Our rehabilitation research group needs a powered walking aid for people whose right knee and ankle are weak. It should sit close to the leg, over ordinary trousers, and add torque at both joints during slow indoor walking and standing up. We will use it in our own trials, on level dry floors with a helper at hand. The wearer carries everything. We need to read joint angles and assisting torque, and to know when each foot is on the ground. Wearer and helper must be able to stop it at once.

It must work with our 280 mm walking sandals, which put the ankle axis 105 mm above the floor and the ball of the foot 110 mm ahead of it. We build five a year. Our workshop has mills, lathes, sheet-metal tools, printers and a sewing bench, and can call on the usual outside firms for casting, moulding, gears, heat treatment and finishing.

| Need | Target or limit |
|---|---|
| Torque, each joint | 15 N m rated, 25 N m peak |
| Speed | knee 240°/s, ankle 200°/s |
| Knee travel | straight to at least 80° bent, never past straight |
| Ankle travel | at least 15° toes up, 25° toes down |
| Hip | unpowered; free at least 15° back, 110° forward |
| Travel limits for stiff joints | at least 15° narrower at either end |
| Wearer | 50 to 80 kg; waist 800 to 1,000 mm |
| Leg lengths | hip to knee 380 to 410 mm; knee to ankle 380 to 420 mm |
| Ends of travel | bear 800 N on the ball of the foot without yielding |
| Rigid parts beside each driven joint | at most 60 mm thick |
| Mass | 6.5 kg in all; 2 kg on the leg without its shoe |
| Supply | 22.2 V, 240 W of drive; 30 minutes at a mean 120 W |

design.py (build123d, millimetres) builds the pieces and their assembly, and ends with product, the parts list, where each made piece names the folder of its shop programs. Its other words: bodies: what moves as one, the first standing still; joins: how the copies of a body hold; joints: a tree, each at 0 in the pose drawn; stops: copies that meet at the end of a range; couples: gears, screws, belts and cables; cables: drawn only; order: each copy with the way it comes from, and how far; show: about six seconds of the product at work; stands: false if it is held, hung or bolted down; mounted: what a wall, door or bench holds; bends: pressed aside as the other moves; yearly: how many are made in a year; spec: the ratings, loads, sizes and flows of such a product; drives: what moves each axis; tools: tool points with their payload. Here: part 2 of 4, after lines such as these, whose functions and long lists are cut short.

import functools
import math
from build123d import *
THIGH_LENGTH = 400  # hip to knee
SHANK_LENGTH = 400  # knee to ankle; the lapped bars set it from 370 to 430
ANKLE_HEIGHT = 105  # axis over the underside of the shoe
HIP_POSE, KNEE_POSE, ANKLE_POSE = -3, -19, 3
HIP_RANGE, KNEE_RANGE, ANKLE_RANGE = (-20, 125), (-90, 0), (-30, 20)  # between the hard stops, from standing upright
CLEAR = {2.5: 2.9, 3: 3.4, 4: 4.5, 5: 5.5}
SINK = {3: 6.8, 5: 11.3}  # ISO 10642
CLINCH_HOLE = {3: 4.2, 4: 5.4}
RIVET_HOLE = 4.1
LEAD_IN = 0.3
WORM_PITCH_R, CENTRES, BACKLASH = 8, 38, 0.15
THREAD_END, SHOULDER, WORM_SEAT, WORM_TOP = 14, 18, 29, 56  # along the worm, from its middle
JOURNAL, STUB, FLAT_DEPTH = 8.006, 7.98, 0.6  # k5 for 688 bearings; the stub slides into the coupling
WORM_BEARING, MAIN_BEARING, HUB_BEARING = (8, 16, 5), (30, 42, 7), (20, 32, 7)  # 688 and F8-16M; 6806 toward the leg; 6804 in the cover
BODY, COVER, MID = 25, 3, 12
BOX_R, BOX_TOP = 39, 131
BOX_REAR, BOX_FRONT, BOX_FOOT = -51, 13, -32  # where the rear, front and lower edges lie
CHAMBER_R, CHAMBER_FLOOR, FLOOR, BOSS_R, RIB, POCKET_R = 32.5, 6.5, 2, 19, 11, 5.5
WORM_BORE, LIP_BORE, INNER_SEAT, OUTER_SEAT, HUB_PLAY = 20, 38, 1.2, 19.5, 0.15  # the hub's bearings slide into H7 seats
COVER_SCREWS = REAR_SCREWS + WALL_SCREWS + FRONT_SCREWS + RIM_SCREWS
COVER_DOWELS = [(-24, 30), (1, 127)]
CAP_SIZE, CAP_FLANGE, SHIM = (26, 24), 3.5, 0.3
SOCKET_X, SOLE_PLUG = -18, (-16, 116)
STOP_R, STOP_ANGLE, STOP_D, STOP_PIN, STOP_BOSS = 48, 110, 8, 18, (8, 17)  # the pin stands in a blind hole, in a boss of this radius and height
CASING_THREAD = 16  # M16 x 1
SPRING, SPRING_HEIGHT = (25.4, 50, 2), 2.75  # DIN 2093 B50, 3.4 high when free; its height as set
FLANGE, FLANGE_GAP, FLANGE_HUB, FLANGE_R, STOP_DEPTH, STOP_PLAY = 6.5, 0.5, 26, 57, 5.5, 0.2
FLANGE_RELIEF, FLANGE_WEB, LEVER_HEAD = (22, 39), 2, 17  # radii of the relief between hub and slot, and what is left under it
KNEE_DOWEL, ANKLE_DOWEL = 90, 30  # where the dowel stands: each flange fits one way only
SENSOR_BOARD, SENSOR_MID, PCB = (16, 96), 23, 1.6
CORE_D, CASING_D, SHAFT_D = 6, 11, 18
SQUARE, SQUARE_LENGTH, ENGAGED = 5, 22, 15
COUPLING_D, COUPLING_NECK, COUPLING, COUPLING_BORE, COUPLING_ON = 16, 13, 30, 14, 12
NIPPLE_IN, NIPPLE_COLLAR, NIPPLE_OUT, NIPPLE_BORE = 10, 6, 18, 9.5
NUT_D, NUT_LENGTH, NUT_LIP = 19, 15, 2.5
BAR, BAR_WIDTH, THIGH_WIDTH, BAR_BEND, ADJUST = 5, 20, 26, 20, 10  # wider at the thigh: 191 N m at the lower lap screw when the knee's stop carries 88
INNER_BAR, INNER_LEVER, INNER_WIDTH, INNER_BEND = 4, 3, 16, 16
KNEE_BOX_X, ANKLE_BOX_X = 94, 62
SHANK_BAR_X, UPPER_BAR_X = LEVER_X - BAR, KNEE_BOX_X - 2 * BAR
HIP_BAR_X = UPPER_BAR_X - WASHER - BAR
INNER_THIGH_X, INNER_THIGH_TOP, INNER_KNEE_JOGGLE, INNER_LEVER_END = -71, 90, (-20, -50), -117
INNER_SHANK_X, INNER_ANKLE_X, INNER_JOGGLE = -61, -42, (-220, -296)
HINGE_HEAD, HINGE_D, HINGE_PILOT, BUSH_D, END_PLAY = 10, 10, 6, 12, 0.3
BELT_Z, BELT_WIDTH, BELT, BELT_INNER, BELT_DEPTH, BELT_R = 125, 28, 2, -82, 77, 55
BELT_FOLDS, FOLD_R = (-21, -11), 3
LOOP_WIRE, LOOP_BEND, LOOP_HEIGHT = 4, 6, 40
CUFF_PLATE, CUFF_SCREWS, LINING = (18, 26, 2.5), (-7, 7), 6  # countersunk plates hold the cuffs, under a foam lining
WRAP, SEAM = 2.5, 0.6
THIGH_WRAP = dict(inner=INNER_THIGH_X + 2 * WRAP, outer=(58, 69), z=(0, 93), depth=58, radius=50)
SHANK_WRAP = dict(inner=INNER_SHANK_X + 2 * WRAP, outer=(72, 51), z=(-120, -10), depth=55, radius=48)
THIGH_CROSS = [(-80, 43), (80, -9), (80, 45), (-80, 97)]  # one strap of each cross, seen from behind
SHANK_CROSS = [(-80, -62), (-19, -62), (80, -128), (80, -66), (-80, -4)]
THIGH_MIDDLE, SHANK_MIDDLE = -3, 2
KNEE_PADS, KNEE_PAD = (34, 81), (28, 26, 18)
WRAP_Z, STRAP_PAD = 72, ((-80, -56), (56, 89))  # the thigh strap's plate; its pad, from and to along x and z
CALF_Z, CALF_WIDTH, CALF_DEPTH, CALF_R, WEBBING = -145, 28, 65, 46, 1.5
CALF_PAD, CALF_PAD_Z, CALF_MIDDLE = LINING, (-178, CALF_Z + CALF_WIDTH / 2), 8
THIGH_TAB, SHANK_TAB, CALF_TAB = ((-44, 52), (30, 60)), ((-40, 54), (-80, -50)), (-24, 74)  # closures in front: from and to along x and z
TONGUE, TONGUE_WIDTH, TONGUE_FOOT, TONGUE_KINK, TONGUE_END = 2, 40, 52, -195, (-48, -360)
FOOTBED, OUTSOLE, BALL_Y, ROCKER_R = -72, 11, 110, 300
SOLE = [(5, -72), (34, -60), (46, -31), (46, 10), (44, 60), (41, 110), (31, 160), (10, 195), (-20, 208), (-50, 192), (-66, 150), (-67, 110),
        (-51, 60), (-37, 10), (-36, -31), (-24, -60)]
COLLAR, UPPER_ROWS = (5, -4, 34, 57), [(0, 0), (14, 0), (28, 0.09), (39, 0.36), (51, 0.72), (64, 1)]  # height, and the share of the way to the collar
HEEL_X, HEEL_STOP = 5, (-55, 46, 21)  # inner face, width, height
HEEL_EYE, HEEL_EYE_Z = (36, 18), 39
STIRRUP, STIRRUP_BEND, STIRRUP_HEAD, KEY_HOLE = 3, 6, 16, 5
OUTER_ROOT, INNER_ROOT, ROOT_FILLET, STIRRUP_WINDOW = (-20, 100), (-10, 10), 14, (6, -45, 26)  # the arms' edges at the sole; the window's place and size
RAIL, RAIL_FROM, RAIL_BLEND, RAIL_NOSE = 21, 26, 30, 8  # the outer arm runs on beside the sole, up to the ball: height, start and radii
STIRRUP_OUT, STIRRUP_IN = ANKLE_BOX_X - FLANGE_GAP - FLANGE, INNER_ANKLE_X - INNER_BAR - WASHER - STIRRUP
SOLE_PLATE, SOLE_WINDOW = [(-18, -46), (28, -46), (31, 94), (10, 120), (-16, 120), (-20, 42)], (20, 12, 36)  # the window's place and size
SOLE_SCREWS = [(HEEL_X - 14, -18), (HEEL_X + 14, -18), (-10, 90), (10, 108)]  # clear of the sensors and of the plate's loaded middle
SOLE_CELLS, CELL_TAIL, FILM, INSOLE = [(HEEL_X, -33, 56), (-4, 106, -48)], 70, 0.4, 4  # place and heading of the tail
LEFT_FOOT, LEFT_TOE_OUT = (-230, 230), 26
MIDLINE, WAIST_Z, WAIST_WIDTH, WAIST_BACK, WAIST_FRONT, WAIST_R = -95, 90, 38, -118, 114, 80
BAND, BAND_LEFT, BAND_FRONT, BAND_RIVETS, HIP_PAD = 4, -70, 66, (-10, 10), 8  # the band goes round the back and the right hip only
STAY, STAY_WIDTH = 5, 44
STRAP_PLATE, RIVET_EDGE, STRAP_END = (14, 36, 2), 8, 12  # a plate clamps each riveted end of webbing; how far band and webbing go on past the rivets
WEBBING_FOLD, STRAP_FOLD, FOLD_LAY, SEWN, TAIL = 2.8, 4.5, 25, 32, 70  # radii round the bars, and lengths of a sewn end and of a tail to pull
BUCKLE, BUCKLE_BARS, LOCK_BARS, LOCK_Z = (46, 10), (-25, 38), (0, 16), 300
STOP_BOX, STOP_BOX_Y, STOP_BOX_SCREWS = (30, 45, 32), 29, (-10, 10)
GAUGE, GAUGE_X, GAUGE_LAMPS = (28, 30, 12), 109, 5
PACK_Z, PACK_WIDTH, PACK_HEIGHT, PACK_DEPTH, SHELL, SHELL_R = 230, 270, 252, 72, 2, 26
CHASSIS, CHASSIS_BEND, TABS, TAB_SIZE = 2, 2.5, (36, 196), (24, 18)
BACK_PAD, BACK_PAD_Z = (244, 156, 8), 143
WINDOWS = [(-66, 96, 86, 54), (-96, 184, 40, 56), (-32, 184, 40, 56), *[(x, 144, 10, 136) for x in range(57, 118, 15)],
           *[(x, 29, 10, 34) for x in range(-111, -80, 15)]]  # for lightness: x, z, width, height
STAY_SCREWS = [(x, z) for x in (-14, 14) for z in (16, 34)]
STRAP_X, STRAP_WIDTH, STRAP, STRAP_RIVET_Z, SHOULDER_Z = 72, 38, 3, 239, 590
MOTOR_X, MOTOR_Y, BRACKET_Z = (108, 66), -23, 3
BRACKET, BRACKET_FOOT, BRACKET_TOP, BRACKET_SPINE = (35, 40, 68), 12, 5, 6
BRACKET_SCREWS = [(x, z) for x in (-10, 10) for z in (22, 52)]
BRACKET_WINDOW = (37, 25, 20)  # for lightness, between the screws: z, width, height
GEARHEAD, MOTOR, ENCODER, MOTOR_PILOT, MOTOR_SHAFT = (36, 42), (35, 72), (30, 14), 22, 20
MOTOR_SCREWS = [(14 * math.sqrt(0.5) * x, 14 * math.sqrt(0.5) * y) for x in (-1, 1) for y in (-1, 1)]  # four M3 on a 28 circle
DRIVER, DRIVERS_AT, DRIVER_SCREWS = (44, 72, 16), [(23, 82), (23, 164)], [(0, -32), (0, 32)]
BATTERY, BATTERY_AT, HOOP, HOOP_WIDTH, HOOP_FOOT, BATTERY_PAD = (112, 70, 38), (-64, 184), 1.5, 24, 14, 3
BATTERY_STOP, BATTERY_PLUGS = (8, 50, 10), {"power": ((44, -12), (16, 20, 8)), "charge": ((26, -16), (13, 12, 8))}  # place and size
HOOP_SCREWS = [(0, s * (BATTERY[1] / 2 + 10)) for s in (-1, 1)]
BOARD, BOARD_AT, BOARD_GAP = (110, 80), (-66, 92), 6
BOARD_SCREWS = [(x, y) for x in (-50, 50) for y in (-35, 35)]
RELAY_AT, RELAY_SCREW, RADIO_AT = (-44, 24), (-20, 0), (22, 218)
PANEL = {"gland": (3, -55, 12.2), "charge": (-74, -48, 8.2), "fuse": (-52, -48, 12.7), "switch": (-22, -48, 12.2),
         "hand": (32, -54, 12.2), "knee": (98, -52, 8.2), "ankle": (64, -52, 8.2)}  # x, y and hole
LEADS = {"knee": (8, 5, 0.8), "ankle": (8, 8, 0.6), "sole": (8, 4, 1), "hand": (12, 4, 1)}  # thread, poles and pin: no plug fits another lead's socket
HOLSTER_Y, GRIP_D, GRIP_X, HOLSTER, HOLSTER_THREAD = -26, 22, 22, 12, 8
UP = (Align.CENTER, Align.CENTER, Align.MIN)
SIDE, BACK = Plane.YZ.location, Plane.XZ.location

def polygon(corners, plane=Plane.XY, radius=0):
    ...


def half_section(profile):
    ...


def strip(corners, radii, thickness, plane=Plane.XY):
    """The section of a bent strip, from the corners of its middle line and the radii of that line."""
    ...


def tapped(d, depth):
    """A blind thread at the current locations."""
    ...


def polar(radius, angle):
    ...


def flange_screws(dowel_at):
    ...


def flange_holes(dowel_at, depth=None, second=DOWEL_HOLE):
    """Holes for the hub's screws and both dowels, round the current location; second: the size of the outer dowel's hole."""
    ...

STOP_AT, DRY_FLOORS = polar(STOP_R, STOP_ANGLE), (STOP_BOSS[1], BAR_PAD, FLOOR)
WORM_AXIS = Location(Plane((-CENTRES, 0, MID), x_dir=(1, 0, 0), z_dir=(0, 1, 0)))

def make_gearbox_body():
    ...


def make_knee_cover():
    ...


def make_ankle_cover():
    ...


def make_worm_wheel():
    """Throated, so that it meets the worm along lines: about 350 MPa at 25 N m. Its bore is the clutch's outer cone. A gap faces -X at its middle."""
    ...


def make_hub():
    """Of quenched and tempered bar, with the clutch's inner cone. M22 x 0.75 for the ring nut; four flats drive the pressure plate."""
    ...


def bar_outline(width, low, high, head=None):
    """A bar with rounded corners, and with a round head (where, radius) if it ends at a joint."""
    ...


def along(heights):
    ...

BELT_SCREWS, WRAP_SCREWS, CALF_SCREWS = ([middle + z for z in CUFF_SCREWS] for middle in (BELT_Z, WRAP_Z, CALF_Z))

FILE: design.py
# ---------------------------------------------------------------- Belt, wraps and calf band, about the knee's middle
def cuff(outline, thickness, inner, outer, z, depth, radius, layer=0, rear_cut=None):
    """Cloth laid round a tapered last, and cut to an outline that is seen from behind; layer: what lies between it and the last. Without a rear cut it opens in front."""
    slope = (outer[1] - outer[0]) / (z[1] - z[0])
    side = lambda height: outer[0] + slope * (height - z[0]) + layer * math.hypot(1, slope)
    low, high = z[0] - 12, z[1] + 12
    with BuildPart() as last:
        extrude(polygon([(inner - layer, low), (side(low), low), (side(high), high), (inner - layer, high)], Plane.XZ), depth + layer, both=True)
        fillet([e for e in last.edges() if e.bounding_box().size.Z > 1], radius + layer)
    with BuildPart() as window:
        extrude(outline, 2 * depth, both=True)
        if rear_cut:
            extrude(rear_cut, 2 * depth, dir=(0, -1, 0), mode=Mode.SUBTRACT)
        else:
            with Locations(((inner + min(outer)) / 2, depth)):
                Box(SEAM, depth, 1000, mode=Mode.SUBTRACT)
    cloth = [piece for face in last.faces().sort_by(Axis.Z)[1:-1] if (kept := face & window.part) for piece in kept.faces()]
    return Solid.thicken(Shell(cloth), thickness)


def crossing(corners, middle=None):
    """A strap's outline, or that of its mate, which is mirrored about the middle."""
    return polygon(corners if middle is None else [(2 * middle - x, z) for x, z in corners], Plane.XZ)


def across(heights, x=0):
    """Locations for holes along X."""
    return Locations(*[Pos(x, 0, z) * Rot(0, 90, 0) for z in heights])


def make_thigh_wrap():
    with BuildPart() as wrap:
        add(cuff(crossing(THIGH_CROSS, THIGH_MIDDLE), WRAP, **THIGH_WRAP))
    return wrap.part


def make_thigh_cross_strap():
    with BuildPart() as wrap:
        add(cuff(crossing(THIGH_CROSS), WRAP, layer=WRAP, **THIGH_WRAP))
        with across(WRAP_SCREWS, INNER_THIGH_X):
            Hole(CLEAR[3] / 2, 2 * WRAP)
    return wrap.part


def make_strap_pad():
    """Lines the thigh's cross strap over its plate."""
    with BuildPart() as pad:
        add(cuff(panel(*STRAP_PAD), LINING, layer=WRAP - LINING, **THIGH_WRAP))
    return pad.part


def make_shank_wrap():
    with BuildPart() as wrap:
        add(cuff(crossing(SHANK_CROSS), WRAP, **SHANK_WRAP))
    return wrap.part


def make_shank_cross_strap():
    with BuildPart() as wrap:
        add(cuff(crossing(SHANK_CROSS, SHANK_MIDDLE), WRAP, layer=WRAP, **SHANK_WRAP))
    return wrap.part


def panel(x, z):
    return polygon([(x[0], z[0]), (x[1], z[0]), (x[1], z[1]), (x[0], z[1])], Plane.XZ)


def front_tab(span, edges, **last):
    """Hook tape across a cuff's opening: sewn to one end, and pressed onto the other."""
    with BuildPart() as tab:
        add(cuff(panel(span, edges), WEBBING, rear_cut=panel((-200, 200), (-200, 200)), **last))
    return tab.part


def make_thigh_tab():
    return front_tab(*THIGH_TAB, layer=2 * WRAP, **THIGH_WRAP)


def make_shank_tab():
    return front_tab(*SHANK_TAB, layer=2 * WRAP, **SHANK_WRAP)


def make_cuff_plate():
    """Clamps a belt, strap or band to an upright; its screws lie flush."""
    with BuildPart() as plate:
        with BuildSketch():
            RectangleRounded(*CUFF_PLATE[:2], 5)
        extrude(amount=CUFF_PLATE[2])
        with Locations((0, 0, CUFF_PLATE[2])), along(CUFF_SCREWS):
            CounterSinkHole(CLEAR[3] / 2, SINK[3] / 2, counter_sink_angle=90)
    return plate.part


def make_knee_pad():
    with BuildPart() as pad:
        with BuildSketch():
            RectangleRounded(*KNEE_PAD[:2], 9)
        extrude(amount=KNEE_PAD[2])
    return pad.part


def make_thigh_belt():
    """One end is sewn round the loop; the other is drawn through it and laid back on hook-and-loop tape."""
    outer, lap = UPPER_BAR_X - BELT / 2, BELT + SEAM
    across_fold, down_fold = BELT_FOLDS[0] - FOLD_R - BELT_INNER - BELT_R, BELT_R + FOLD_R
    lay = math.acos((BELT_R + lap - FOLD_R) / math.hypot(across_fold, down_fold)) - math.atan2(across_fold, down_fold)  # the ends close in on the belt
    over, tongue = -BELT_DEPTH - FOLD_R * (1 + math.tan(math.pi / 4 + lay / 2)), BELT_INNER - lap
    line = [(tongue, 20), (tongue, over + (BELT_FOLDS[0] - tongue) * math.tan(lay)), (BELT_FOLDS[0], over), (BELT_FOLDS[0], -BELT_DEPTH), (BELT_INNER, -BELT_DEPTH),
            (BELT_INNER, BELT_DEPTH), (outer, BELT_DEPTH), (outer, -BELT_DEPTH), (BELT_FOLDS[1], -BELT_DEPTH), (BELT_FOLDS[1], over),
            (BELT_FOLDS[1] + (-BELT_DEPTH - lap - over) / math.tan(lay), -BELT_DEPTH - lap), (outer - BELT_R, -BELT_DEPTH - lap)]
    with BuildPart() as belt:
        extrude(strip(line, [BELT_R + lap, FOLD_R, FOLD_R, *[BELT_R] * 4, FOLD_R, FOLD_R, 20], BELT, Plane.XY.offset(BELT_Z)), BELT_WIDTH / 2, both=True)
        with across(BELT_SCREWS, outer):
            Hole(CLEAR[3] / 2, BELT)
    return belt.part


def make_belt_pad():
    """Lines the belt's outer half, over its plate."""
    x, y = UPPER_BAR_X - BELT - LINING / 2, BELT_DEPTH - (BELT + LINING) / 2
    with BuildPart() as pad:
        extrude(strip([(0, y), (x, y), (x, -y), (0, -y)], [BELT_R - BELT_DEPTH + y] * 2, LINING, Plane.XY.offset(BELT_Z)), BELT_WIDTH / 2, both=True)
    return pad.part


LOOP_WIDTH = BELT_FOLDS[1] - BELT_FOLDS[0] + BELT + LOOP_WIRE


def make_belt_loop():
    x, y = LOOP_WIDTH / 2, LOOP_HEIGHT / 2
    with BuildPart() as loop:
        with BuildLine():
            FilletPolyline((x, SEAM / 2), (x, y), (-x, y), (-x, -y), (x, -y), (x, -SEAM / 2), radius=LOOP_BEND)
        with BuildSketch(Plane((x, SEAM / 2, 0), z_dir=(0, 1, 0))):
            Circle(LOOP_WIRE / 2)
        sweep()
    return loop.part


CALF_INSIDE = WEBBING + CALF_PAD
CALF = dict(inner=INNER_SHANK_X + CALF_INSIDE, outer=(SHANK_BAR_X - CALF_INSIDE,) * 2, z=(CALF_PAD_Z[0], CALF_Z + CALF_WIDTH / 2), depth=CALF_DEPTH - CALF_INSIDE, radius=CALF_R - CALF_INSIDE)


CALF_EDGES = (CALF_Z - CALF_WIDTH / 2, CALF_Z + CALF_WIDTH / 2)


def make_calf_band():
    with BuildPart() as band:
        add(cuff(panel((-100, 100), CALF_EDGES), WEBBING, layer=CALF_PAD, **CALF))
        for x in (INNER_SHANK_X, SHANK_BAR_X):
            with across(CALF_SCREWS, x):
                Hole(CLEAR[3] / 2, CALF_INSIDE)
    return band.part


def make_calf_tab():
    return front_tab(CALF_TAB, CALF_EDGES, layer=CALF_INSIDE, **CALF)


def calf_pad(span):
    """One side, from the opening in front to a rounded end beside the tongue."""
    low, high = CALF_PAD_Z
    half, round_r = TONGUE_WIDTH / 2 + 1, 16
    with BuildSketch(Plane.XZ) as opening:
        with Locations((CALF_MIDDLE, low - 1)):
            Rectangle(2 * half, high - low + 2, align=(Align.CENTER, Align.MIN))
            Rectangle(2 * (half + round_r), round_r + 1, align=(Align.CENTER, Align.MIN))
        with Locations(*[(CALF_MIDDLE + s * (half + round_r), low + round_r - 0.1) for s in (-1, 1)]):
            Circle(round_r, mode=Mode.SUBTRACT)
    return cuff(panel(span, CALF_PAD_Z), CALF_PAD, rear_cut=opening.sketch, **CALF)


def make_inner_calf_pad():
    with BuildPart() as pad:
        add(calf_pad((-100, CALF_MIDDLE - 1)))
    return pad.part


def make_outer_calf_pad():
    with BuildPart() as pad:
        add(calf_pad((CALF_MIDDLE + 1, 100)))
    return pad.part


def make_calf_tongue():
    top, y = CALF_Z + CALF_WIDTH / 2 - 2, -CALF_DEPTH + WEBBING + TONGUE / 2
    edge = [(TONGUE_WIDTH / 2, top + 1), (TONGUE_WIDTH / 2, TONGUE_KINK + 15), (TONGUE_FOOT / 2, TONGUE_END[1] + 1)]
    with BuildSketch(Plane.XZ) as outline:
        add(polygon([(CALF_MIDDLE + s * x, z) for s in (-1, 1) for x, z in edge[::-s]]))
        fillet(outline.vertices().group_by(Axis.Y)[0], 16)
    with BuildPart() as tongue:
        extrude(strip([(y, top), (y, TONGUE_KINK), TONGUE_END], [150], TONGUE, Plane.YZ.offset(CALF_MIDDLE)), TONGUE_FOOT / 2, both=True)
        extrude(outline.sketch, 2 * CALF_DEPTH, both=True, mode=Mode.INTERSECT)
    return tongue.part


# ---------------------------------------------------------------- Foot, about the ankle's middle
def stirrup_plan():
    """The flat of the sole plate, between its bends."""
    inner, outer = STIRRUP_IN + STIRRUP + STIRRUP_BEND, STIRRUP_OUT - STIRRUP - STIRRUP_BEND
    with BuildSketch() as plan:
        add(polygon(SOLE_PLATE, radius=8))
        for x, (rear, front) in ((inner, INNER_ROOT), (outer, OUTER_ROOT)):
            with Locations((x / 2, (rear + front) / 2)):
                Rectangle(abs(x), front - rear)
        with Locations((HEEL_X, HEEL_STOP[0] + STIRRUP_BEND)):
            Rectangle(HEEL_STOP[1], 20, align=(Align.CENTER, Align.MIN))
        fillet([v for v in plan.vertices() if round(v.Y, 2) in INNER_ROOT + OUTER_ROOT and inner + 1 < v.X < outer - 1], ROOT_FILLET)
    return plan.sketch


def stirrup_arm(root, head, rail=False):
    """An arm from the side: from its edges at the sole up to a round head on the ankle's axis."""
    knee = FOOTBED + STIRRUP_BEND + 2
    front = [(root[1], FOOTBED + RAIL), (RAIL_FROM, FOOTBED + RAIL)] if rail else [(root[1], knee)]
    with BuildSketch(Plane.YZ) as arm:
        Circle(head)
        neck = [max(root[0], 0.1 - head), min(root[1], head - 0.1)]
        add(polygon([(root[0], FOOTBED - 5), (root[1], FOOTBED - 5), *front, (neck[1], 0), (neck[0], 0), (root[0], knee)]))
        if rail:
            for corner, radius in zip(front, (RAIL_NOSE, RAIL_BLEND)):
                fillet(arm.vertices().sort_by_distance(corner)[0], radius)
    return arm.sketch


def make_stirrup():
    """Its outer arm and rail carry the ankle's whole torque: 120 MPa at 25 N m, 420 with the wearer's weight on the stop. Tempered at 650 C, past the range in which this steel is brittle."""
    middle, bend = FOOTBED - STIRRUP / 2, STIRRUP_BEND + STIRRUP / 2
    inner, outer, heel = STIRRUP_IN + STIRRUP / 2, STIRRUP_OUT - STIRRUP / 2, HEEL_STOP[0] - STIRRUP / 2
    with BuildPart() as arms:
        extrude(stirrup_arm(OUTER_ROOT, LEVER_HEAD, rail=True), ANKLE_BOX_X, dir=(1, 0, 0))
        extrude(stirrup_arm(INNER_ROOT, STIRRUP_HEAD), ANKLE_BOX_X, dir=(-1, 0, 0))
    with BuildPart() as stirrup:
        extrude(strip([(inner, 20), (inner, middle), (outer, middle), (outer, 20)], [bend] * 2, STIRRUP, Plane.XZ), 2 * OUTER_ROOT[1], both=True)
        add(arms.part, mode=Mode.INTERSECT)
        extrude(Pos(0, 0, FOOTBED) * stirrup_plan(), STIRRUP, dir=(0, 0, -1))
        extrude(strip([(heel, FOOTBED + HEEL_STOP[2]), (heel, middle), (-40, middle)], [bend], STIRRUP, Plane.YZ.offset(HEEL_X)), HEEL_STOP[1] / 2, both=True)
        fillet(stirrup.edges().filter_by(Axis.Y).filter_by_position(Axis.Z, FOOTBED + HEEL_STOP[2] - 0.1, FOOTBED + HEEL_STOP[2] + 0.1).group_by(Axis.Y)[0], 6)
        with Locations(Plane.YZ.offset(STIRRUP_IN + STIRRUP)):
            Hole(BUSH_D / 2, STIRRUP)
            with Locations(*flange_screws(ANKLE_DOWEL)):
                Hole(KEY_HOLE / 2, STIRRUP)  # a straight key reaches the flange's screws
        with Locations(Plane.YZ.offset(STIRRUP_OUT)):
            flange_holes(ANKLE_DOWEL, STIRRUP)
            with Locations(STIRRUP_WINDOW[:2]):
                Hole(STIRRUP_WINDOW[2] / 2, STIRRUP)
        with Locations(*[(x, y, FOOTBED) for x, y in SOLE_SCREWS]):
            CounterSinkHole(CLEAR[3] / 2, SINK[3] / 2, STIRRUP + 1, 90)
        with Locations((*SOLE_WINDOW[:2], FOOTBED)):
            Hole(SOLE_WINDOW[2] / 2, STIRRUP)
    return stirrup.part


def last_section(height=0, share=0, inset=0):
    """The shoe's outline at a height over the footbed: a share of the way from the sole's to the collar's."""
    x, y, wide, long = COLLAR
    points = []
    for k, (before, here, after) in enumerate(zip(SOLE[-1:] + SOLE[:-1], SOLE, SOLE[1:] + SOLE[:1])):
        angle, way = 2 * math.pi * k / len(SOLE), (Vector(*after) - Vector(*before)).normalized()
        collar = Vector(x + (wide - inset) * math.sin(angle), y - (long - inset) * math.cos(angle))
        points.append((Vector(*here) + Vector(-way.Y, way.X) * inset) * (1 - share) + collar * share + Vector(0, 0, FOOTBED + height))
    return Face(Wire([Edge.make_spline(points, periodic=True, parameters=list(range(len(SOLE) + 1)))]))


def rocker(low, high):
    """A layer of the sole from the side, between two heights over the ground; it curves up under the toes."""
    with BuildSketch(Plane.YZ) as layer:
        for height, mode in ((low, Mode.ADD), (high, Mode.SUBTRACT)):
            if height is not None:
                with Locations((BALL_Y, ROCKER_R - ANKLE_HEIGHT)):
                    Circle(ROCKER_R - height, mode=mode)
                    Rectangle(ROCKER_R - height, 2 * (ROCKER_R - height), align=(Align.MAX, Align.CENTER), mode=mode)
    return layer.sketch


def over_ground(at):
    return ROCKER_R - math.hypot(max(at.Y - BALL_Y, 0), at.Z + ANKLE_HEIGHT - ROCKER_R)


@functools.cache
def make_right_outsole():
    with BuildPart() as sole:
        extrude(last_section(), ANKLE_HEIGHT, dir=(0, 0, -1))
        extrude(rocker(0, OUTSOLE), 100, both=True, mode=Mode.INTERSECT)
        fillet([e for e in sole.faces().filter_by(GeomType.EXTRUSION).edges() if abs(over_ground(e @ 0.5)) < 0.1], 7)
    return sole.part


@functools.cache
def plain_midsole():
    with BuildPart() as sole:
        extrude(last_section(), ANKLE_HEIGHT, dir=(0, 0, -1))
        extrude(rocker(OUTSOLE, None), 100, both=True, mode=Mode.INTERSECT)
    return sole.part


def make_right_midsole():
    """Recessed for the sole plate, whose window it fills, over four threaded inserts."""
    plain = plain_midsole()
    with BuildSketch(Plane.XY.offset(FOOTBED)) as recess:
        add(stirrup_plan())
        with Locations((HEEL_X, HEEL_STOP[0] - STIRRUP)):
            Rectangle(HEEL_STOP[1], 20, align=(Align.CENTER, Align.MIN))
        offset(amount=0.5)
        with Locations(SOLE_WINDOW[:2]):
            Circle(SOLE_WINDOW[2] / 2 - 0.5, mode=Mode.SUBTRACT)
    with BuildPart() as sole:
        add(plain)
        extrude(recess.sketch, STIRRUP, dir=(0, 0, -1), mode=Mode.SUBTRACT)
        with Locations(*[(x, y, FOOTBED) for x, y in SOLE_SCREWS]):
            Hole(1.5, 13)
    return sole.part


@functools.cache
def make_right_upper():
    """A closed-toe sandal: toe cap, webbing straps, and a heel strap with an oval eye under its pull tab."""
    room = [(-2, 0), *[(h - 3, s) for h, s in UPPER_ROWS[1:]], (UPPER_ROWS[-1][0] + 3, 1.02)]
    with BuildPart() as upper:
        loft([last_section(h, s) for h, s in UPPER_ROWS])
        loft([last_section(h, s, 4) for h, s in room], mode=Mode.SUBTRACT)
        for y0, y1, high, lean in ((-40, 30, 30, 6), (48, 68, 34, -14), (82, 98, 30, -12), (110, 126, 26, -10), (142, 156, 20, -8)):
            window = polygon([(y0, FOOTBED - 8), (y1, FOOTBED - 8), (y1 + min(lean, -6), FOOTBED + high), (y0 + lean, FOOTBED + high)], Plane.YZ, 5)
            extrude(window, 100, both=True, mode=Mode.SUBTRACT)
        heel = polygon([(HEEL_X + x, FOOTBED + z) for x, z in ((-32, -9), (32, -9), (30, 23), (-30, 23))], Plane.XZ.offset(45), 8)
        extrude(heel, 40, dir=(0, -1, 0), mode=Mode.SUBTRACT)
        extrude(polygon([(-67, FOOTBED + 36), (-70, FOOTBED + 38), (-65, FOOTBED + 68), (-59, FOOTBED + 68), (-60, FOOTBED + 56)], Plane.YZ.offset(HEEL_X)), 4, both=True)
        with BuildSketch(Plane.XZ.offset(45)), Locations((HEEL_X, FOOTBED + HEEL_EYE_Z)):
            Ellipse(HEEL_EYE[0] / 2, HEEL_EYE[1] / 2)
        extrude(amount=40, mode=Mode.SUBTRACT)
    return upper.part


def mirrored(right):
    with BuildPart() as left:
        add(right)
        mirror(about=Plane.YZ, mode=Mode.REPLACE)
    return left.part


def make_left_outsole():
    return mirrored(make_right_outsole())


def make_left_midsole():
    return mirrored(plain_midsole())


def make_left_upper():
    return mirrored(make_right_upper())


def make_insole():
    """Turned over for the left shoe."""
    with BuildPart() as insole:
        extrude(Pos(0, 0, -FOOTBED) * last_section(inset=5), INSOLE, dir=(0, 0, 1))
        with Locations((0, HEEL_STOP[0] + STIRRUP_BEND - 20)):
            Box(100, 40, 20, mode=Mode.SUBTRACT)
    return insole.part


HEEL_R, HEEL_STRAP_WIDTH = 41, 25
HEEL_STRAP_R = HEEL_R + WEBBING / 2


def make_heel_strap():
    """Carries the left shoe's transmitter."""
    r, y = HEEL_STRAP_R, SOLE[0][1] - WEBBING / 2
    with BuildPart() as strap:
        extrude(strip([(-r, -5), (-r, y), (r, y), (r, -5)], [r, r], WEBBING), HEEL_STRAP_WIDTH, dir=(0, 0, 1))
    return strap.part


# ---------------------------------------------------------------- Waist, about the midline at the height of the hip axis
WAIST_HALF = HIP_BAR_X - MIDLINE
HOLSTER_SCREWS = [(HOLSTER_Y + y, WAIST_Z) for y in (-6, 6)]
BUTTON_SCREWS = [(STOP_BOX_Y, WAIST_Z + z) for z in STOP_BOX_SCREWS]
STAY_RIVETS = [(x, WAIST_Z + z) for x in (-14, 14) for z in BAND_RIVETS]
BELT_ENDS = [Pos(WAIST_HALF, BAND_FRONT - RIVET_EDGE, WAIST_Z) * SIDE, Pos(BAND_LEFT + RIVET_EDGE, WAIST_BACK, WAIST_Z) * BACK]  # on the band's outer face


def band_line(inset):
    x, y = WAIST_HALF - inset, WAIST_BACK + inset
    return [(BAND_LEFT, y), (x, y), (x, BAND_FRONT)]


def make_pelvic_band():
    with BuildPart() as band:
        extrude(strip(band_line(BAND / 2), [WAIST_R - BAND / 2], BAND, Plane.XY.offset(WAIST_Z)), WAIST_WIDTH / 2, both=True)
        fillet(band.edges().filter_by(Axis.X).group_by(Axis.Y)[-1] + band.edges().filter_by(Axis.Y).group_by(Axis.X)[0], 5)
        for places, d in (([(0, WAIST_Z + z) for z in BAND_RIVETS], RIVET_HOLE), (HOLSTER_SCREWS + BUTTON_SCREWS, CLEAR[3])):
            with Locations(Plane.YZ.offset(WAIST_HALF)), Locations(*places):
                Hole(d / 2, 2 * BAND)
        with Locations(Plane.XZ.offset(-WAIST_BACK)), Locations(*STAY_RIVETS):
            Hole(RIVET_HOLE / 2, 2 * BAND)
        with Locations(*BELT_ENDS), along(BAND_RIVETS):
            Hole(RIVET_HOLE / 2, 2 * BAND)
    return band.part


def turned_back(at, toward, outward, thickness, radius, tail, room=0):
    """The corners and radii of a strap's end that goes round a bar and lies back on itself; room: for a belt that passes through the loop."""
    lap, open_to = thickness + SEAM, room + 2 * thickness + 1
    shut = open_to + (2 * radius - lap) / math.tan(math.radians(FOLD_LAY))
    corners = [(radius, 0), (radius, 2 * radius), (-open_to, 2 * radius), (-shut, lap), (-room - tail, lap)]
    return [tuple(Vector(*at) + Vector(*toward) * u + Vector(*outward) * v)[:2] for u, v in corners], [radius, radius, 10, 10]


def belt_half(corners, radii, end, bar, toward, tail):
    fold, fold_radii = turned_back((bar, WAIST_FRONT), (toward, 0), (0, 1), WEBBING, WEBBING_FOLD, tail)
    with BuildPart() as belt:
        extrude(strip(corners + fold, radii + fold_radii, WEBBING, Plane.XY.offset(WAIST_Z)), WAIST_WIDTH / 2, both=True)
        with Locations(end), along(BAND_RIVETS):
            Hole(RIVET_HOLE / 2, BAND)
    return belt.part


def make_waist_belt():
    """From the band's front end to the buckle, round whose bar it is sewn."""
    x = WAIST_HALF + WEBBING / 2
    return belt_half([(x, BAND_FRONT - RIVET_EDGE - STRAP_END), (x, WAIST_FRONT)], [WAIST_FRONT - BAND_FRONT], BELT_ENDS[0], BUCKLE_BARS[1], -1, SEWN)


def make_cinch_belt():
    """From the band's rear end round the left hip and through the buckle's ladder. Its tail draws the band onto waists of 740 to 1070."""
    x, y = BAND - WAIST_HALF, WAIST_BACK - WEBBING / 2
    return belt_half([(BAND_LEFT + RIVET_EDGE + STRAP_END, y), (x, y), (x, WAIST_FRONT)], [WAIST_R - 6] * 2, BELT_ENDS[1], BUCKLE_BARS[0], 1, TAIL)


def make_strap_plate():
    with BuildPart() as plate:
        with BuildSketch():
            RectangleRounded(*STRAP_PLATE[:2], 4)
        extrude(amount=STRAP_PLATE[2])
        with along(BAND_RIVETS):
            Hole(RIVET_HOLE / 2)
    return plate.part


def make_hip_pad():
    inset = BAND + HIP_PAD / 2
    with BuildPart() as pad:
        extrude(strip(band_line(inset), [WAIST_R - inset], HIP_PAD, Plane.XY.offset(WAIST_Z)), WAIST_WIDTH / 2 + 8, both=True)
    return pad.part


def make_back_stay():
    with BuildPart() as stay:
        extrude(bar_outline(STAY_WIDTH, WAIST_Z - WAIST_WIDTH / 2, PACK_Z + 44), STAY)
        for places, d in ((STAY_RIVETS, RIVET_HOLE), ([(x, PACK_Z + z) for x, z in STAY_SCREWS], CLEAR[4])):
            with Locations(*places):
                Hole(d / 2)
    return stay.part


STRAP_RIVETS = [(x, STRAP_RIVET_Z) for x in BAND_RIVETS]
STRAP_FRONT = WAIST_FRONT + (WEBBING + SEAM) / 2 + WEBBING_FOLD


def make_shoulder_strap():
    """Sewn round the upper bar of its ladder lock."""
    back = WAIST_BACK - STAY + STRAP / 2
    fold, radii = turned_back((STRAP_FRONT, LOCK_Z + LOCK_BARS[1]), (0, -1), (1, 0), STRAP, STRAP_FOLD, SEWN + 10)
    line = [(back, PACK_Z + STRAP_RIVET_Z - STRAP_END), (back, SHOULDER_Z), (STRAP_FRONT, SHOULDER_Z), *fold]
    with BuildPart() as strap:
        extrude(strip(line, [105, 122, *radii], STRAP, Plane.YZ), STRAP_WIDTH / 2, both=True)
        with Locations(Plane.XZ.offset(-back)), Locations(*[(x, PACK_Z + z) for x, z in STRAP_RIVETS]):
            Hole(RIVET_HOLE / 2, STRAP)
    return strap.part


def make_lower_strap():
    """Its sewn loop slides on the waist belt and bears on its lower edge; its tail is drawn through the ladder lock."""
    loop, loop_radii = turned_back((STRAP_FRONT, WAIST_Z - WAIST_WIDTH / 2 + 1), (0, -1), (-1, 0), WEBBING, WEBBING_FOLD, SEWN, WAIST_WIDTH)
    tail, tail_radii = turned_back((STRAP_FRONT, LOCK_Z + LOCK_BARS[0]), (0, 1), (1, 0), WEBBING, WEBBING_FOLD, TAIL + 30)
    with BuildPart() as strap:
        extrude(strip(loop[::-1] + tail, loop_radii[::-1] + tail_radii, WEBBING, Plane.YZ), STRAP_WIDTH / 2, both=True)
    return strap.part


def holster_outline():
    with BuildSketch() as outline:
        Rectangle(GRIP_X - 5, 20, align=(Align.MIN, Align.CENTER))
        with Locations((GRIP_X, 0)):
            Circle(GRIP_D / 2 + 4)
        fillet(outline.vertices().filter_by_position(Axis.X, 1, GRIP_X), 3.5)
        with Locations((GRIP_X, 0)):
            Circle(GRIP_D / 2 + 0.25, mode=Mode.SUBTRACT)
            Rectangle(GRIP_D, 12, align=(Align.MIN, Align.CENTER), mode=Mode.SUBTRACT)
    return outline.sketch


def make_holster():
    """The hand button hangs in it by its collar; the lead passes the slot."""
    with BuildPart() as holster:
        extrude(holster_outline(), HOLSTER / 2, both=True)
        with Locations(*[Pos(0, y - HOLSTER_Y) * Rot(0, -90, 0) for y, _ in HOLSTER_SCREWS]):
            tapped(3, HOLSTER_THREAD)
    return holster.part


# ---------------------------------------------------------------- Backpack: y = 0 is the chassis's rear face, z = 0 the top of its floor
CHASSIS_HALF = PACK_WIDTH / 2 - SHELL  # over the side tabs
TAB_Y = -11


def shifted(at, places):
    return [(at[0] + x, at[1] + y) for x, y in places]


BATTERY_NUTS, BOARD_POSTS, RELAY_NUT = shifted(BATTERY_AT, HOOP_SCREWS), shifted(BOARD_AT, BOARD_SCREWS), shifted(RELAY_AT, [RELAY_SCREW])
BATTERY_STOPS = shifted(BATTERY_AT, [(s * (BATTERY[0] + BATTERY_STOP[0]) / 2, 0) for s in (-1, 1)])
DRIVER_NUTS = [p for at in DRIVERS_AT for p in shifted(at, DRIVER_SCREWS)]
BRACKET_HOLES = [p for x in MOTOR_X for p in shifted((x, BRACKET_Z), BRACKET_SCREWS)]
STRAP_HOLES = [p for s in (-1, 1) for p in shifted((s * STRAP_X, 0), STRAP_RIVETS)]


def make_chassis():
    t, bend = CHASSIS, CHASSIS_BEND + CHASSIS / 2
    half, deep, top = CHASSIS_HALF - t - CHASSIS_BEND, PACK_DEPTH - SHELL - 1, PACK_HEIGHT - SHELL - 1
    with BuildPart() as chassis:
        extrude(strip([(t / 2, top), (t / 2, -t / 2), (-deep, -t / 2)], [bend], t, Plane.YZ), half, both=True)
        fillet(chassis.edges().filter_by(Axis.Y).group_by(Axis.Z)[-1], SHELL_R - 3)
        fillet(chassis.edges().filter_by(Axis.Z).group_by(Axis.Y)[0], SHELL_R - 3)
        x = CHASSIS_HALF - t / 2
        for z in TABS:
            extrude(strip([(-x, -TAB_SIZE[1]), (-x, t / 2), (x, t / 2), (x, -TAB_SIZE[1])], [bend] * 2, t, Plane.XY.offset(z)), TAB_SIZE[0] / 2, both=True)
        with Locations(*[Pos(s * x, TAB_Y, z) * Rot(0, 90, 0) for s in (-1, 1) for z in TABS]):
            Hole(CLINCH_HOLE[3] / 2, t)
        for places, d in ((BATTERY_NUTS + BOARD_POSTS + RELAY_NUT + DRIVER_NUTS, CLINCH_HOLE[3]), (STAY_SCREWS, CLINCH_HOLE[4]), (BRACKET_HOLES, CLEAR[4]), (STRAP_HOLES, RIVET_HOLE)):
            with Locations(Plane.XZ), Locations(*places):
                Hole(d / 2, 2 * t)
        for x, y, d in [*PANEL.values(), *[(x, MOTOR_Y, NUT_D + 3) for x in MOTOR_X]]:
            with Locations((x, y)):
                Hole(d / 2, 2 * t)
        with BuildSketch(), Locations((16, -28)), GridLocations(9, 0, 6, 1):
            SlotOverall(24, 4, rotation=90)  # air inlet, under the drivers
        extrude(amount=-t, mode=Mode.SUBTRACT)
        with BuildSketch(Plane.XZ):
            for x, z, wide, high in WINDOWS:
                with Locations((x, z)):
                    RectangleRounded(wide, high, 4)
        extrude(amount=-t, mode=Mode.SUBTRACT)
    return chassis.part


def shell_body(inset):
    """The pack's outer shape, or its room, which is open in front and below."""
    half, past = PACK_WIDTH / 2 - inset, 5 * bool(inset)
    with BuildPart() as body:
        with Locations((0, CHASSIS + past, -CHASSIS - past)):
            Box(2 * half, PACK_DEPTH + CHASSIS - inset + past, PACK_HEIGHT + CHASSIS - inset + past, align=(Align.CENTER, Align.MAX, Align.MIN))
        fillet(body.edges() - body.faces().sort_by(Axis.Y)[-1].edges() - body.faces().sort_by(Axis.Z)[0].edges(), SHELL_R - inset)
    return body.part

def make_pack_shell():
    outside, room = shell_body(0), shell_body(SHELL)
    with BuildPart() as shell:
        add(outside)
        add(room, mode=Mode.SUBTRACT)
        with across(TABS), Locations((0, TAB_Y)):
            Hole(CLEAR[3] / 2, PACK_WIDTH)
        with BuildSketch(Plane.XZ.offset(PACK_DEPTH)), Locations((0, 200)), GridLocations(56, 9, 3, 4):
            SlotOverall(46, 4)  # air outlet
        extrude(amount=-SHELL, mode=Mode.SUBTRACT)
    return shell.part


def make_back_pad():
    with BuildPart() as pad:
        with BuildSketch():
            RectangleRounded(*BACK_PAD[:2], 24)
        extrude(amount=BACK_PAD[2])
    return pad.part


def bracket_window():
    with BuildSketch(Plane.XZ.offset(MOTOR_Y)) as window, Locations((0, BRACKET_WINDOW[0])):
        RectangleRounded(*BRACKET_WINDOW[1:], POCKET_R)
    return window.sketch


def make_motor_bracket():
    """About the motor's axis, standing on the face that takes the nipple."""
    wide, deep, high = BRACKET
    with BuildPart() as bracket:
        with Locations((0, -MOTOR_Y)):
            Box(wide, deep, high, align=(Align.CENTER, Align.MAX, Align.MIN))
        with Locations((0, -MOTOR_Y - BRACKET_SPINE, BRACKET_FOOT)):
            Box(wide, deep, high - BRACKET_FOOT - BRACKET_TOP, align=(Align.CENTER, Align.MAX, Align.MIN), mode=Mode.SUBTRACT)
        extrude(bracket_window(), BRACKET_SPINE, dir=(0, -1, 0), mode=Mode.SUBTRACT)
        Hole(CASING_THREAD / 2, BRACKET_FOOT + 1)
        with Locations(*MOTOR_SCREWS):
            Hole(3, BRACKET_FOOT + 1)  # for the driver
        with Locations((0, 0, high)):
            CounterSinkHole(MOTOR_PILOT / 2 + 0.02, MOTOR_PILOT / 2 + 0.02 + LEAD_IN, BRACKET_TOP + 1, 90)
            with Locations(*MOTOR_SCREWS):
                Hole(1.6, BRACKET_TOP + 1)
        with Locations(Plane.XZ.offset(MOTOR_Y)), Locations(*BRACKET_SCREWS):
            Hole(2, BRACKET_SPINE + 1)
    return bracket.part


HOOP_ROOF = BATTERY[2] + BATTERY_PAD - 1  # the pad is squeezed by a third


def make_battery_hoop():
    y, foot, top = BATTERY[1] / 2 + 0.3 + HOOP / 2, BATTERY[1] / 2 + HOOP_FOOT + 1, HOOP_ROOF + HOOP / 2
    with BuildPart() as hoop:
        line = [(-foot, HOOP / 2), (-y, HOOP / 2), (-y, top), (y, top), (y, HOOP / 2), (foot, HOOP / 2)]
        extrude(strip(line, [1.5 * HOOP] * 4, HOOP, Plane.YZ), HOOP_WIDTH / 2, both=True)
        with Locations(*HOOP_SCREWS):
            Hole(CLEAR[3] / 2 + 0.2)
    return hoop.part


def make_battery_pad():
    with BuildPart() as pad:
        Box(HOOP_WIDTH, BATTERY[1] - 10, BATTERY_PAD, align=UP)
    return pad.part


def make_battery_stop():
    with BuildPart() as stop:
        Box(*BATTERY_STOP, align=UP)
    return stop.part


def make_interface_board():
    with BuildPart() as board:
        with BuildSketch():
            RectangleRounded(*BOARD, 3)
            with Locations(*BOARD_SCREWS):
                Circle(1.6, mode=Mode.SUBTRACT)
        extrude(amount=PCB)
    return board.part


# ---------------------------------------------------------------- Bought parts
def turned(profile):
    with BuildPart() as part:
        revolve(half_section(profile), Axis.Z)
    return part.part


def ring(bore, outside, z0, z1, inner=(), outer=()):
    """inner, outer: the chamfer of the bore's edges, or of the rim's."""
    return turned([(bore / 2, z0, *inner), (outside / 2, z0, *outer), (outside / 2, z1, *outer), (bore / 2, z1, *inner)])


def stepped(*steps):
    """A round part from (diameter, from, to) steps along Z."""
    return turned([(0, steps[0][1]), *[(d / 2, z) for d, z0, z1 in steps for z in (z0, z1)], (0, steps[-1][2])])


def screw(d, length, head, top):
    """A screw with a hexagon socket, from the profile of its head."""
    with BuildPart() as part:
        revolve(half_section([(0, -length), (d / 2, -length, 0.12 * d), *head, (0, top)]), Axis.Z)
        with BuildSketch(Plane.XY.offset(top)):
            RegularPolygon({2.5: 1.5, 3: 2, 4: 2.5, 5: 3}[d] / 2 + 0.25 * (top == d), 6, major_radius=False)
        extrude(amount=-0.35 * d, mode=Mode.SUBTRACT)
    return part.part


def cap_screw(d, length):  # ISO 4762
    r = {3: 5.5, 4: 7, 5: 8.5}[d] / 2
    return screw(d, length, [(d / 2, 0), (r, 0), (r, d, 0.1 * d)], d)


def button_screw(d, length):  # ISO 7380
    r, h = 0.95 * d - 0.025 * (d == 2.5), 0.55 * d
    return screw(d, length, [(d / 2, 0), (r, 0), (r, 0.15 * h), (0.9 * r, 0.4 * h), (0.42 * r, h)], h)


def sunk_screw(d, length):  # ISO 10642
    return screw(d, length, [(d / 2, -0.62 * d), (1.12 * d, 0)], 0)


def set_screw(length):  # ISO 4026 M4
    return turned([(0, -length), (2, -length, 0.48), (2, 0), (1.2, 0), (1.2, -0.38 * length), (0, -0.38 * length)])


def dowel(d, length):  # ISO 2338, ISO 8734
    return turned([(0, 0), (d / 2, 0, 0.1 * d), (d / 2, length, 0.1 * d), (0, length)])


def rivet(grip):
    dome = [(3.5, 0), (3, 1.1), (1.8, 2), (0, 2.4)]
    return turned([*[(r, -grip - z) for r, z in dome[::-1]], (2, -grip), (2, 0), *dome])


def clinch_nut(d):
    outside, high = {3: (6.3, 1.5), 4: (7.9, 2)}[d]
    return turned([(d / 2, -0.9), (CLINCH_HOLE[d] / 2, -0.9), (CLINCH_HOLE[d] / 2, 0), (outside / 2, 0), (outside / 2, high), (d / 2, high)])


def make_disc_spring():
    """Drawn at 3.3 kN, for a friction of 0.1. Between 2.2 kN and its rated 4.8 kN it gives the clutch 35 N m at any friction from 0.15 to 0.066."""
    bore, rim, t = SPRING[0] / 2, SPRING[1] / 2, SPRING[2]
    return turned([(bore, SPRING_HEIGHT - t), (rim - 0.5, 0), (rim, 0), (rim, t), (bore + 0.5, SPRING_HEIGHT), (bore, SPRING_HEIGHT)])


CORE_SHOWN = 74


def make_shaft_core():
    """Its ends are pressed square and pass the casing's bore, so it draws out for greasing. A set screw clamps it at the motor; at the worm it floats by 3."""
    with BuildPart() as core:
        revolve(half_section([(0, 0), (CORE_D / 2, 0, 1), (CORE_D / 2, CORE_SHOWN), (0, CORE_SHOWN)]), Axis.Z)
        with PolarLocations(SQUARE / 2 - 0.03 + 1, 4):
            Box(2, 2 * SQUARE, SQUARE_LENGTH, align=UP, mode=Mode.SUBTRACT)
    return core.part


def make_thrust_race():
    """The washer on the shaft, with balls and cage."""
    return turned([(WORM_BEARING[0] / 2, 0, LEAD_IN), (7.8, 0), (7.8, 1.5), (7, 1.5), (7, 3.5), (5, 3.5), (5, 1.5), (WORM_BEARING[0] / 2, 1.5)])


MOTOR_LENGTH = GEARHEAD[1] + MOTOR[1]


def make_gear_motor():
    """Gearhead, motor and encoder; the face that is screwed on lies at z = 0."""
    case = stepped((MOTOR_PILOT, -2, 0), (GEARHEAD[0], 0, GEARHEAD[1]), (MOTOR[0], GEARHEAD[1], MOTOR_LENGTH), (ENCODER[0] - 4, MOTOR_LENGTH, MOTOR_LENGTH + ENCODER[1]))
    with BuildPart() as motor:
        add(case)
        Hole(4.03, 16)
        with Locations(*MOTOR_SCREWS):
            Hole(1.5, 7)
        with Locations((-8, -13, MOTOR_LENGTH), (8, -13, MOTOR_LENGTH)):
            Box(2.8, 0.8, 5, align=UP)
    return motor.part


def make_motor_shaft():
    with BuildPart() as shaft:
        revolve(half_section([(0, -MOTOR_SHAFT), (STUB / 2, -MOTOR_SHAFT, 0.5), (STUB / 2, 16), (0, 16)]), Axis.Z)
        with Locations((0, -STUB / 2 + FLAT_DEPTH - 1, -MOTOR_SHAFT)):
            Box(STUB, 2, COUPLING_ON + 2, align=UP, mode=Mode.SUBTRACT)
    return shaft.part


def make_driver():
    wide, long, high = DRIVER
    with BuildPart() as driver:
        Box(wide, long, 3, align=UP)
        Box(wide, long - 17, high - 4, align=UP)
        with Locations((-wide / 2 + 5, 0), (wide / 2 - 5, 0)):
            Box(8, 40, high, align=UP)
        with Locations(*DRIVER_SCREWS):
            Hole(CLEAR[3] / 2)
    return driver.part


def block(x, y, z, radius):
    with BuildPart() as case:
        with BuildSketch():
            RectangleRounded(x, y, radius)
        extrude(amount=z)
    return case.part


def make_battery():
    with BuildPart() as battery:
        Box(*BATTERY, align=UP)
        fillet(battery.edges().filter_by(Axis.X), 5)
        for at, size in BATTERY_PLUGS.values():
            with Locations((*at, BATTERY[2])):
                Box(size[0] - 2, 6, 10, mode=Mode.SUBTRACT)
    return battery.part


def battery_plug(name):
    at, size = BATTERY_PLUGS[name]
    with BuildPart() as plug, Locations(at):
        Box(*size, align=UP)
        Box(size[0] - 2, 6.04, 10)
    return plug.part


RELAY_HEIGHT, PANEL_THREAD, PANEL_NUT = 24, 8, 2.5


def make_relay():
    with BuildPart() as relay:
        Box(26, 26, RELAY_HEIGHT, align=UP)
        with Locations(RELAY_SCREW):
            Box(16, 12, 2, align=UP)
            Hole(CLEAR[3] / 2)
    return relay.part


def panel_part(d, inside, outside):
    """A part in a hole of the chassis's floor; z = 0 is the outer face, and its body stands up behind it."""
    return stepped(*outside, (d, 0, PANEL_THREAD), (d - 1.2, PANEL_THREAD, inside))


def panel_nut(d):
    with BuildPart() as nut:
        with BuildSketch(Plane.XY.offset(CHASSIS)):
            RegularPolygon({8: 10, 12: 14, 12.5: 16}[d] / 2, 6, major_radius=False)
            Circle(d / 2, mode=Mode.SUBTRACT)
        extrude(amount=PANEL_NUT)
    return nut.part


def make_stop_button():
    """In its box on the band, in front of the right hip; the mushroom stands up, under the hand."""
    wide, high, deep = STOP_BOX
    case = block(*STOP_BOX, 4)
    mushroom = turned([(0, 0), (11, 0), (11, 6), (7, 6), (7, 12), (15, 14), (15, 22, 3), (0, 22)])
    with BuildPart() as button:
        add(case)
        add(Pos(0, high / 2, deep / 2) * Rot(-90, 0, 0) * mushroom)
        with along(STOP_BOX_SCREWS):
            Hole(1.5, 8)
    return button.part


def make_charge_gauge():
    """On the belt in front; its lamps face up, toward the wearer's eyes."""
    wide, high, deep = GAUGE
    case = block(*GAUGE, 2)
    with BuildPart() as gauge:
        add(case)
        with Locations(Pos(0, high / 2, deep / 2) * Rot(-90, 0, 0)), GridLocations((wide - 10) / (GAUGE_LAMPS - 1), 0, GAUGE_LAMPS, 1):
            Cylinder(1.5, 1, align=UP)
    return gauge.part


def make_gland():  # M12 x 1.5
    with BuildPart() as gland:
        revolve(half_section([(2.5, -8), (6, -8), (6, 5.5), (8.35, 5.5), (8.35, 16), (6, 22), (2, 22), (2, 14), (2.5, 14)]), Axis.Z)
        with BuildSketch():
            RegularPolygon(7.5, 6, major_radius=False)
            Circle(6, mode=Mode.SUBTRACT)
        extrude(amount=3.5)
    return gland.part


def make_gland_nut():  # ISO 4035 M12 x 1.5
    with BuildPart() as nut:
        with BuildSketch():
            RegularPolygon(9, 6, major_radius=False)
        extrude(amount=6)
        revolve(half_section([(6, 0), (9, 0), (11, 1.6), (11, 4.4), (9, 6), (6, 6)]), Axis.Z, mode=Mode.INTERSECT)
    return nut.part


def poles(lead):
    d, count, _ = LEADS[lead]
    return [polar(d / 4, 270 / count * k) for k in range(count)]


def lead_socket(lead):
    """Screwed into a wall, or held in it by a nut; its collar bears on z = 0."""
    d, _, pin = LEADS[lead]
    body = stepped((d, -PANEL_THREAD, 0), (d + 3, 0, 2), (d, 2, 8))
    with BuildPart() as socket:
        add(body)
        with Locations((0, 0, 8)), Locations(*poles(lead)):
            Hole(pin / 2 + 0.05, 5)
    return socket.part


def lead_plug(lead, grip=None):
    """Locked to its socket by a threaded ring."""
    r = LEADS[lead][0] / 2
    body = turned([(0, 8), (r, 8), (r, 2.5), *(grip or [(r + 1.5, 2.5), (r + 1.5, 12), (r + 0.5, 12), (r + 0.5, 22), (r - 1, 28), (0, 28)])])
    with BuildPart() as plug:
        add(body)
        with Locations((0, 0, 4)), Locations(*poles(lead)):
            Cylinder(LEADS[lead][2] / 2, 4, align=UP)
    return plug.part


def make_sole_plug():
    """Right-angle plug on the ankle's cover; its lead leaves toward -Y."""
    head = lead_plug("sole", [(10, 2.5), (10, 11, 2), (0, 11)])
    with BuildPart() as plug:
        add(head)
        with Locations(Pos(0, -6, 6.5) * Rot(90, 0, 0)):
            Cylinder(3.5, 10, align=UP)
    return plug.part


def make_sole_sensor():
    with BuildPart() as film:
        with BuildSketch():
            Circle(9)
            Rectangle(CELL_TAIL, 6, align=(Align.MIN, Align.CENTER))
        extrude(amount=FILM)
    return film.part


LADDER_LIP = (-17, -14)  # from the ladder's bar: the lip that pinches the tail against the strap


def strap_fitting(bars, folds, body=None):
    """Two cheeks along X with a ladder at the first bar and a sewn end at the second; the webbing's middle lies at z = 0."""
    wide, high = BUCKLE
    start, end = bars[0] + LADDER_LIP[0], bars[1] + 4
    with BuildPart() as fitting:
        with BuildSketch(Plane.XY.offset(-1)), Locations(((start + end) / 2, 0)):
            RectangleRounded(end - start, wide, 3)
            Rectangle(end - start, STRAP_WIDTH + 1, mode=Mode.SUBTRACT)
        extrude(amount=high)
        for x, (radius, thickness) in zip(bars, folds):
            with Locations(Pos(x, 0, radius) * Rot(90, 0, 0)):
                Cylinder(radius - thickness / 2, wide - 4)
        lip = 1.5 * WEBBING + SEAM
        with Locations((start, 0, lip)):
            Box(LADDER_LIP[1] - LADDER_LIP[0], STRAP_WIDTH + 2, high - 1 - lip, align=(Align.MIN, Align.CENTER, Align.MIN))
        if body:
            with Locations((sum(bars) / 2, 0, -1)):
                Box(body, STRAP_WIDTH + 2, high, align=UP)
                with along((-wide / 2 - 6, wide / 2 + 6)):
                    Hole(12)
    return fitting.part


def make_waist_buckle():
    return strap_fitting(BUCKLE_BARS, [(WEBBING_FOLD, WEBBING)] * 2, 50)


def make_ladder_lock():
    return strap_fitting(LOCK_BARS, [(WEBBING_FOLD, WEBBING), (STRAP_FOLD, STRAP)])


GRIP_LENGTH = 70


def make_hand_button():
    return turned([(0, -GRIP_LENGTH), (7, -GRIP_LENGTH), (GRIP_D / 2, 12 - GRIP_LENGTH), (GRIP_D / 2, 0), (13.5, 0), (13.5, 12, 2), (6, 12), (6, 17, 1), (0, 17)])


# ---------------------------------------------------------------- Places
FOOT_POSE = HIP_POSE + KNEE_POSE + ANKLE_POSE
ANKLE_Z = ROCKER_R - (Rot(FOOT_POSE, 0, 0) * Pos(0, BALL_Y, ROCKER_R - ANKLE_HEIGHT)).position.Z  # the rocker touches the floor
KNEE_Z = ANKLE_Z + SHANK_LENGTH * math.cos(math.radians(HIP_POSE + KNEE_POSE))
THIGH = Pos(0, 0, KNEE_Z) * Rot(HIP_POSE, 0, 0)
SHANK = THIGH * Rot(KNEE_POSE, 0, 0)
ANKLE = SHANK * Pos(0, 0, -SHANK_LENGTH)
FOOT = ANKLE * Rot(ANKLE_POSE, 0, 0)
HIP = Pos((THIGH * Pos(0, 0, THIGH_LENGTH)).position)
WAIST = HIP * Pos(MIDLINE, 0, 0)
PACK = WAIST * Pos(0, WAIST_BACK - STAY - CHASSIS, PACK_Z)
LEFT = Pos(*LEFT_FOOT, ANKLE_HEIGHT) * Rot(0, 0, LEFT_TOE_OUT)
OVER = Rot(0, 180, 0)


def side(link, x, y=0, z=0):
    """A place on a link's side, with Z outward."""
    return link * Pos(x, y, z) * SIDE


def inside(link, x, y=0, z=0):
    """The same with Z toward the other leg."""
    return side(link, x, y, z) * OVER


def on_chassis(at, height=0):
    return PACK * BACK * Pos(*at, height)


def in_floor(name):
    return PACK * Pos(*PANEL[name][:2], -CHASSIS)


BOXES = [side(THIGH, KNEE_BOX_X), side(ANKLE, ANKLE_BOX_X)]
OUTPUTS = [side(SHANK, KNEE_BOX_X), side(FOOT, ANKLE_BOX_X)]
RANGES, DOWEL_PLACES = (KNEE_RANGE, ANKLE_RANGE), (KNEE_DOWEL, ANKLE_DOWEL)
HUBS = [place * Rot(0, 0, angle) for place, angle in zip(OUTPUTS, DOWEL_PLACES)]
WORMS = [box * WORM_AXIS for box in BOXES]
WORM_ENDS = [worm * turn for worm in WORMS for turn in (Location(), OVER)]
BRACKETS = [PACK * Pos(x, MOTOR_Y, BRACKET_Z) for x in MOTOR_X]
MOTORS = [bracket * Pos(0, 0, BRACKET[2]) for bracket in BRACKETS]
COUPLINGS = [worm * Pos(0, 0, WORM_TOP - COUPLING_ON) for worm in WORMS] + [motor * Pos(0, 0, COUPLING_ON - MOTOR_SHAFT) * OVER for motor in MOTORS]
CORE_ENDS = [coupling * Pos(0, 0, COUPLING - ENGAGED) for coupling in COUPLINGS]
NIPPLES = [worm * Pos(0, 0, BOX_TOP) for worm in WORMS] + [bracket * OVER for bracket in BRACKETS]
FERRULES = [nipple * Pos(0, 0, NIPPLE_OUT) for nipple in NIPPLES]
SOCKETS = [worm * Pos(CENTRES + SOCKET_X, 0, BOX_TOP) for worm in WORMS] + [BOXES[1] * Pos(*SOLE_PLUG, BODY + COVER)]
PACK_SOCKETS = [in_floor(name) * OVER for name in ("knee", "ankle", "hand")]
HINGES = [inside(THIGH, INNER_THIGH_X - INNER_LEVER), inside(ANKLE, INNER_ANKLE_X - INNER_BAR), side(HIP, HIP_BAR_X + BAR)]
PIN_BACKS = [hinge * Pos(0, 0, -bar) * OVER for hinge, bar in zip(HINGES, (INNER_LEVER, INNER_BAR, BAR))]
CELLS = [shoe * Pos(s * x, y, FOOTBED) * Rot(0, 0, a) for shoe, s in ((FOOT, 1), (LEFT, -1)) for x, y, a in SOLE_CELLS]
TRANSMITTER = side(LEFT, HEEL_STRAP_R + WEBBING / 2 - HEEL_X, -19, FOOTBED + 11)
BUCKLE_AT = WAIST * Pos(0, WAIST_FRONT, WAIST_Z) * Rot(-90, 0, 0)
LOCKS = [WAIST * Location(Plane((s * STRAP_X, STRAP_FRONT, LOCK_Z), x_dir=(0, 0, 1), z_dir=(0, 1, 0))) for s in (-1, 1)]
BELT_PLATES = [WAIST * end * Pos(0, 0, WEBBING) for end in BELT_ENDS]
STRAP_PLATES = [on_chassis((s * STRAP_X, STRAP_RIVET_Z), -CHASSIS - STRAP) * OVER * Rot(0, 0, 90) for s in (-1, 1)]
STOP_BUTTON = side(HIP, HIP_BAR_X, STOP_BOX_Y, WAIST_Z)
GAUGE_AT = WAIST * Pos(GAUGE_X, WAIST_FRONT + WEBBING / 2, WAIST_Z) * BACK * OVER
HOLSTER_AT = HIP * Pos(HIP_BAR_X, HOLSTER_Y, WAIST_Z)
GRIP = HOLSTER_AT * Pos(GRIP_X, 0, HOLSTER / 2)
TAB_PLACES = [PACK * Pos(0, TAB_Y, z) * Rot(0, s * 90, 0) for s in (-1, 1) for z in TABS]
CUFF_PLATES = [inside(THIGH, UPPER_BAR_X - BELT, 0, BELT_Z), inside(SHANK, SHANK_BAR_X - WEBBING, 0, CALF_Z),
               side(THIGH, INNER_THIGH_X + WRAP, 0, WRAP_Z), side(SHANK, INNER_SHANK_X + WEBBING, 0, CALF_Z)]
WRAP_LEAN = math.degrees(math.atan2(THIGH_WRAP["outer"][1] - THIGH_WRAP["outer"][0], THIGH_WRAP["z"][1]))
WRAP_SIDE = THIGH * Pos(THIGH_WRAP["outer"][0], 0, 0) * Rot(0, WRAP_LEAN, 0)


def copies(shape, places):
    return [place * shape for place in places]


def pattern(places, points, z=0, turn=Location()):
    return [place * Pos(*at, z) * turn for place in places for at in points]


def raised(places, z):
    return pattern(places, [(0, 0)], z)


if __name__ == "__main__":
    CAPS = raised(WORMS, BOX_FOOT - SHIM)
    assembly = Compound(children=[
        *copies(make_gearbox_body(), BOXES),  # Gearbox body
        BOXES[0] * make_knee_cover(),  # Knee cover-1
        BOXES[1] * make_ankle_cover(),  # Ankle cover-1
        *copies(cap_screw(3, 8), pattern(BOXES, COVER_SCREWS, BODY + COVER)),  # Cover screw
        *copies(dowel(3, 8), pattern(BOXES, COVER_DOWELS, BODY - 5)),  # Cover dowel
        *copies(dowel(STOP_D, STOP_PIN), pattern(BOXES, [STOP_AT], -STOP_DEPTH)),  # Stop pin
        *copies(ring(MAIN_BEARING[0], 33.6, 0, MAIN_BEARING[2], inner=[0.3]), raised(BOXES, INNER_SEAT)),  # Main bearing inner ring
        *copies(ring(34, MAIN_BEARING[1], 0, MAIN_BEARING[2], outer=[0.3]), raised(BOXES, INNER_SEAT)),  # Main bearing outer ring
        *copies(ring(HUB_BEARING[0], 23.8, 0, HUB_BEARING[2], inner=[0.3]), raised(BOXES, OUTER_SEAT)),  # Hub bearing inner ring
        *copies(ring(24.2, HUB_BEARING[1], 0, HUB_BEARING[2], outer=[0.3]), raised(BOXES, OUTER_SEAT)),  # Hub bearing outer ring
        *copies(make_hub(), HUBS),  # Hub
        *copies(make_worm_wheel(), raised(BOXES, MID)),  # Worm wheel
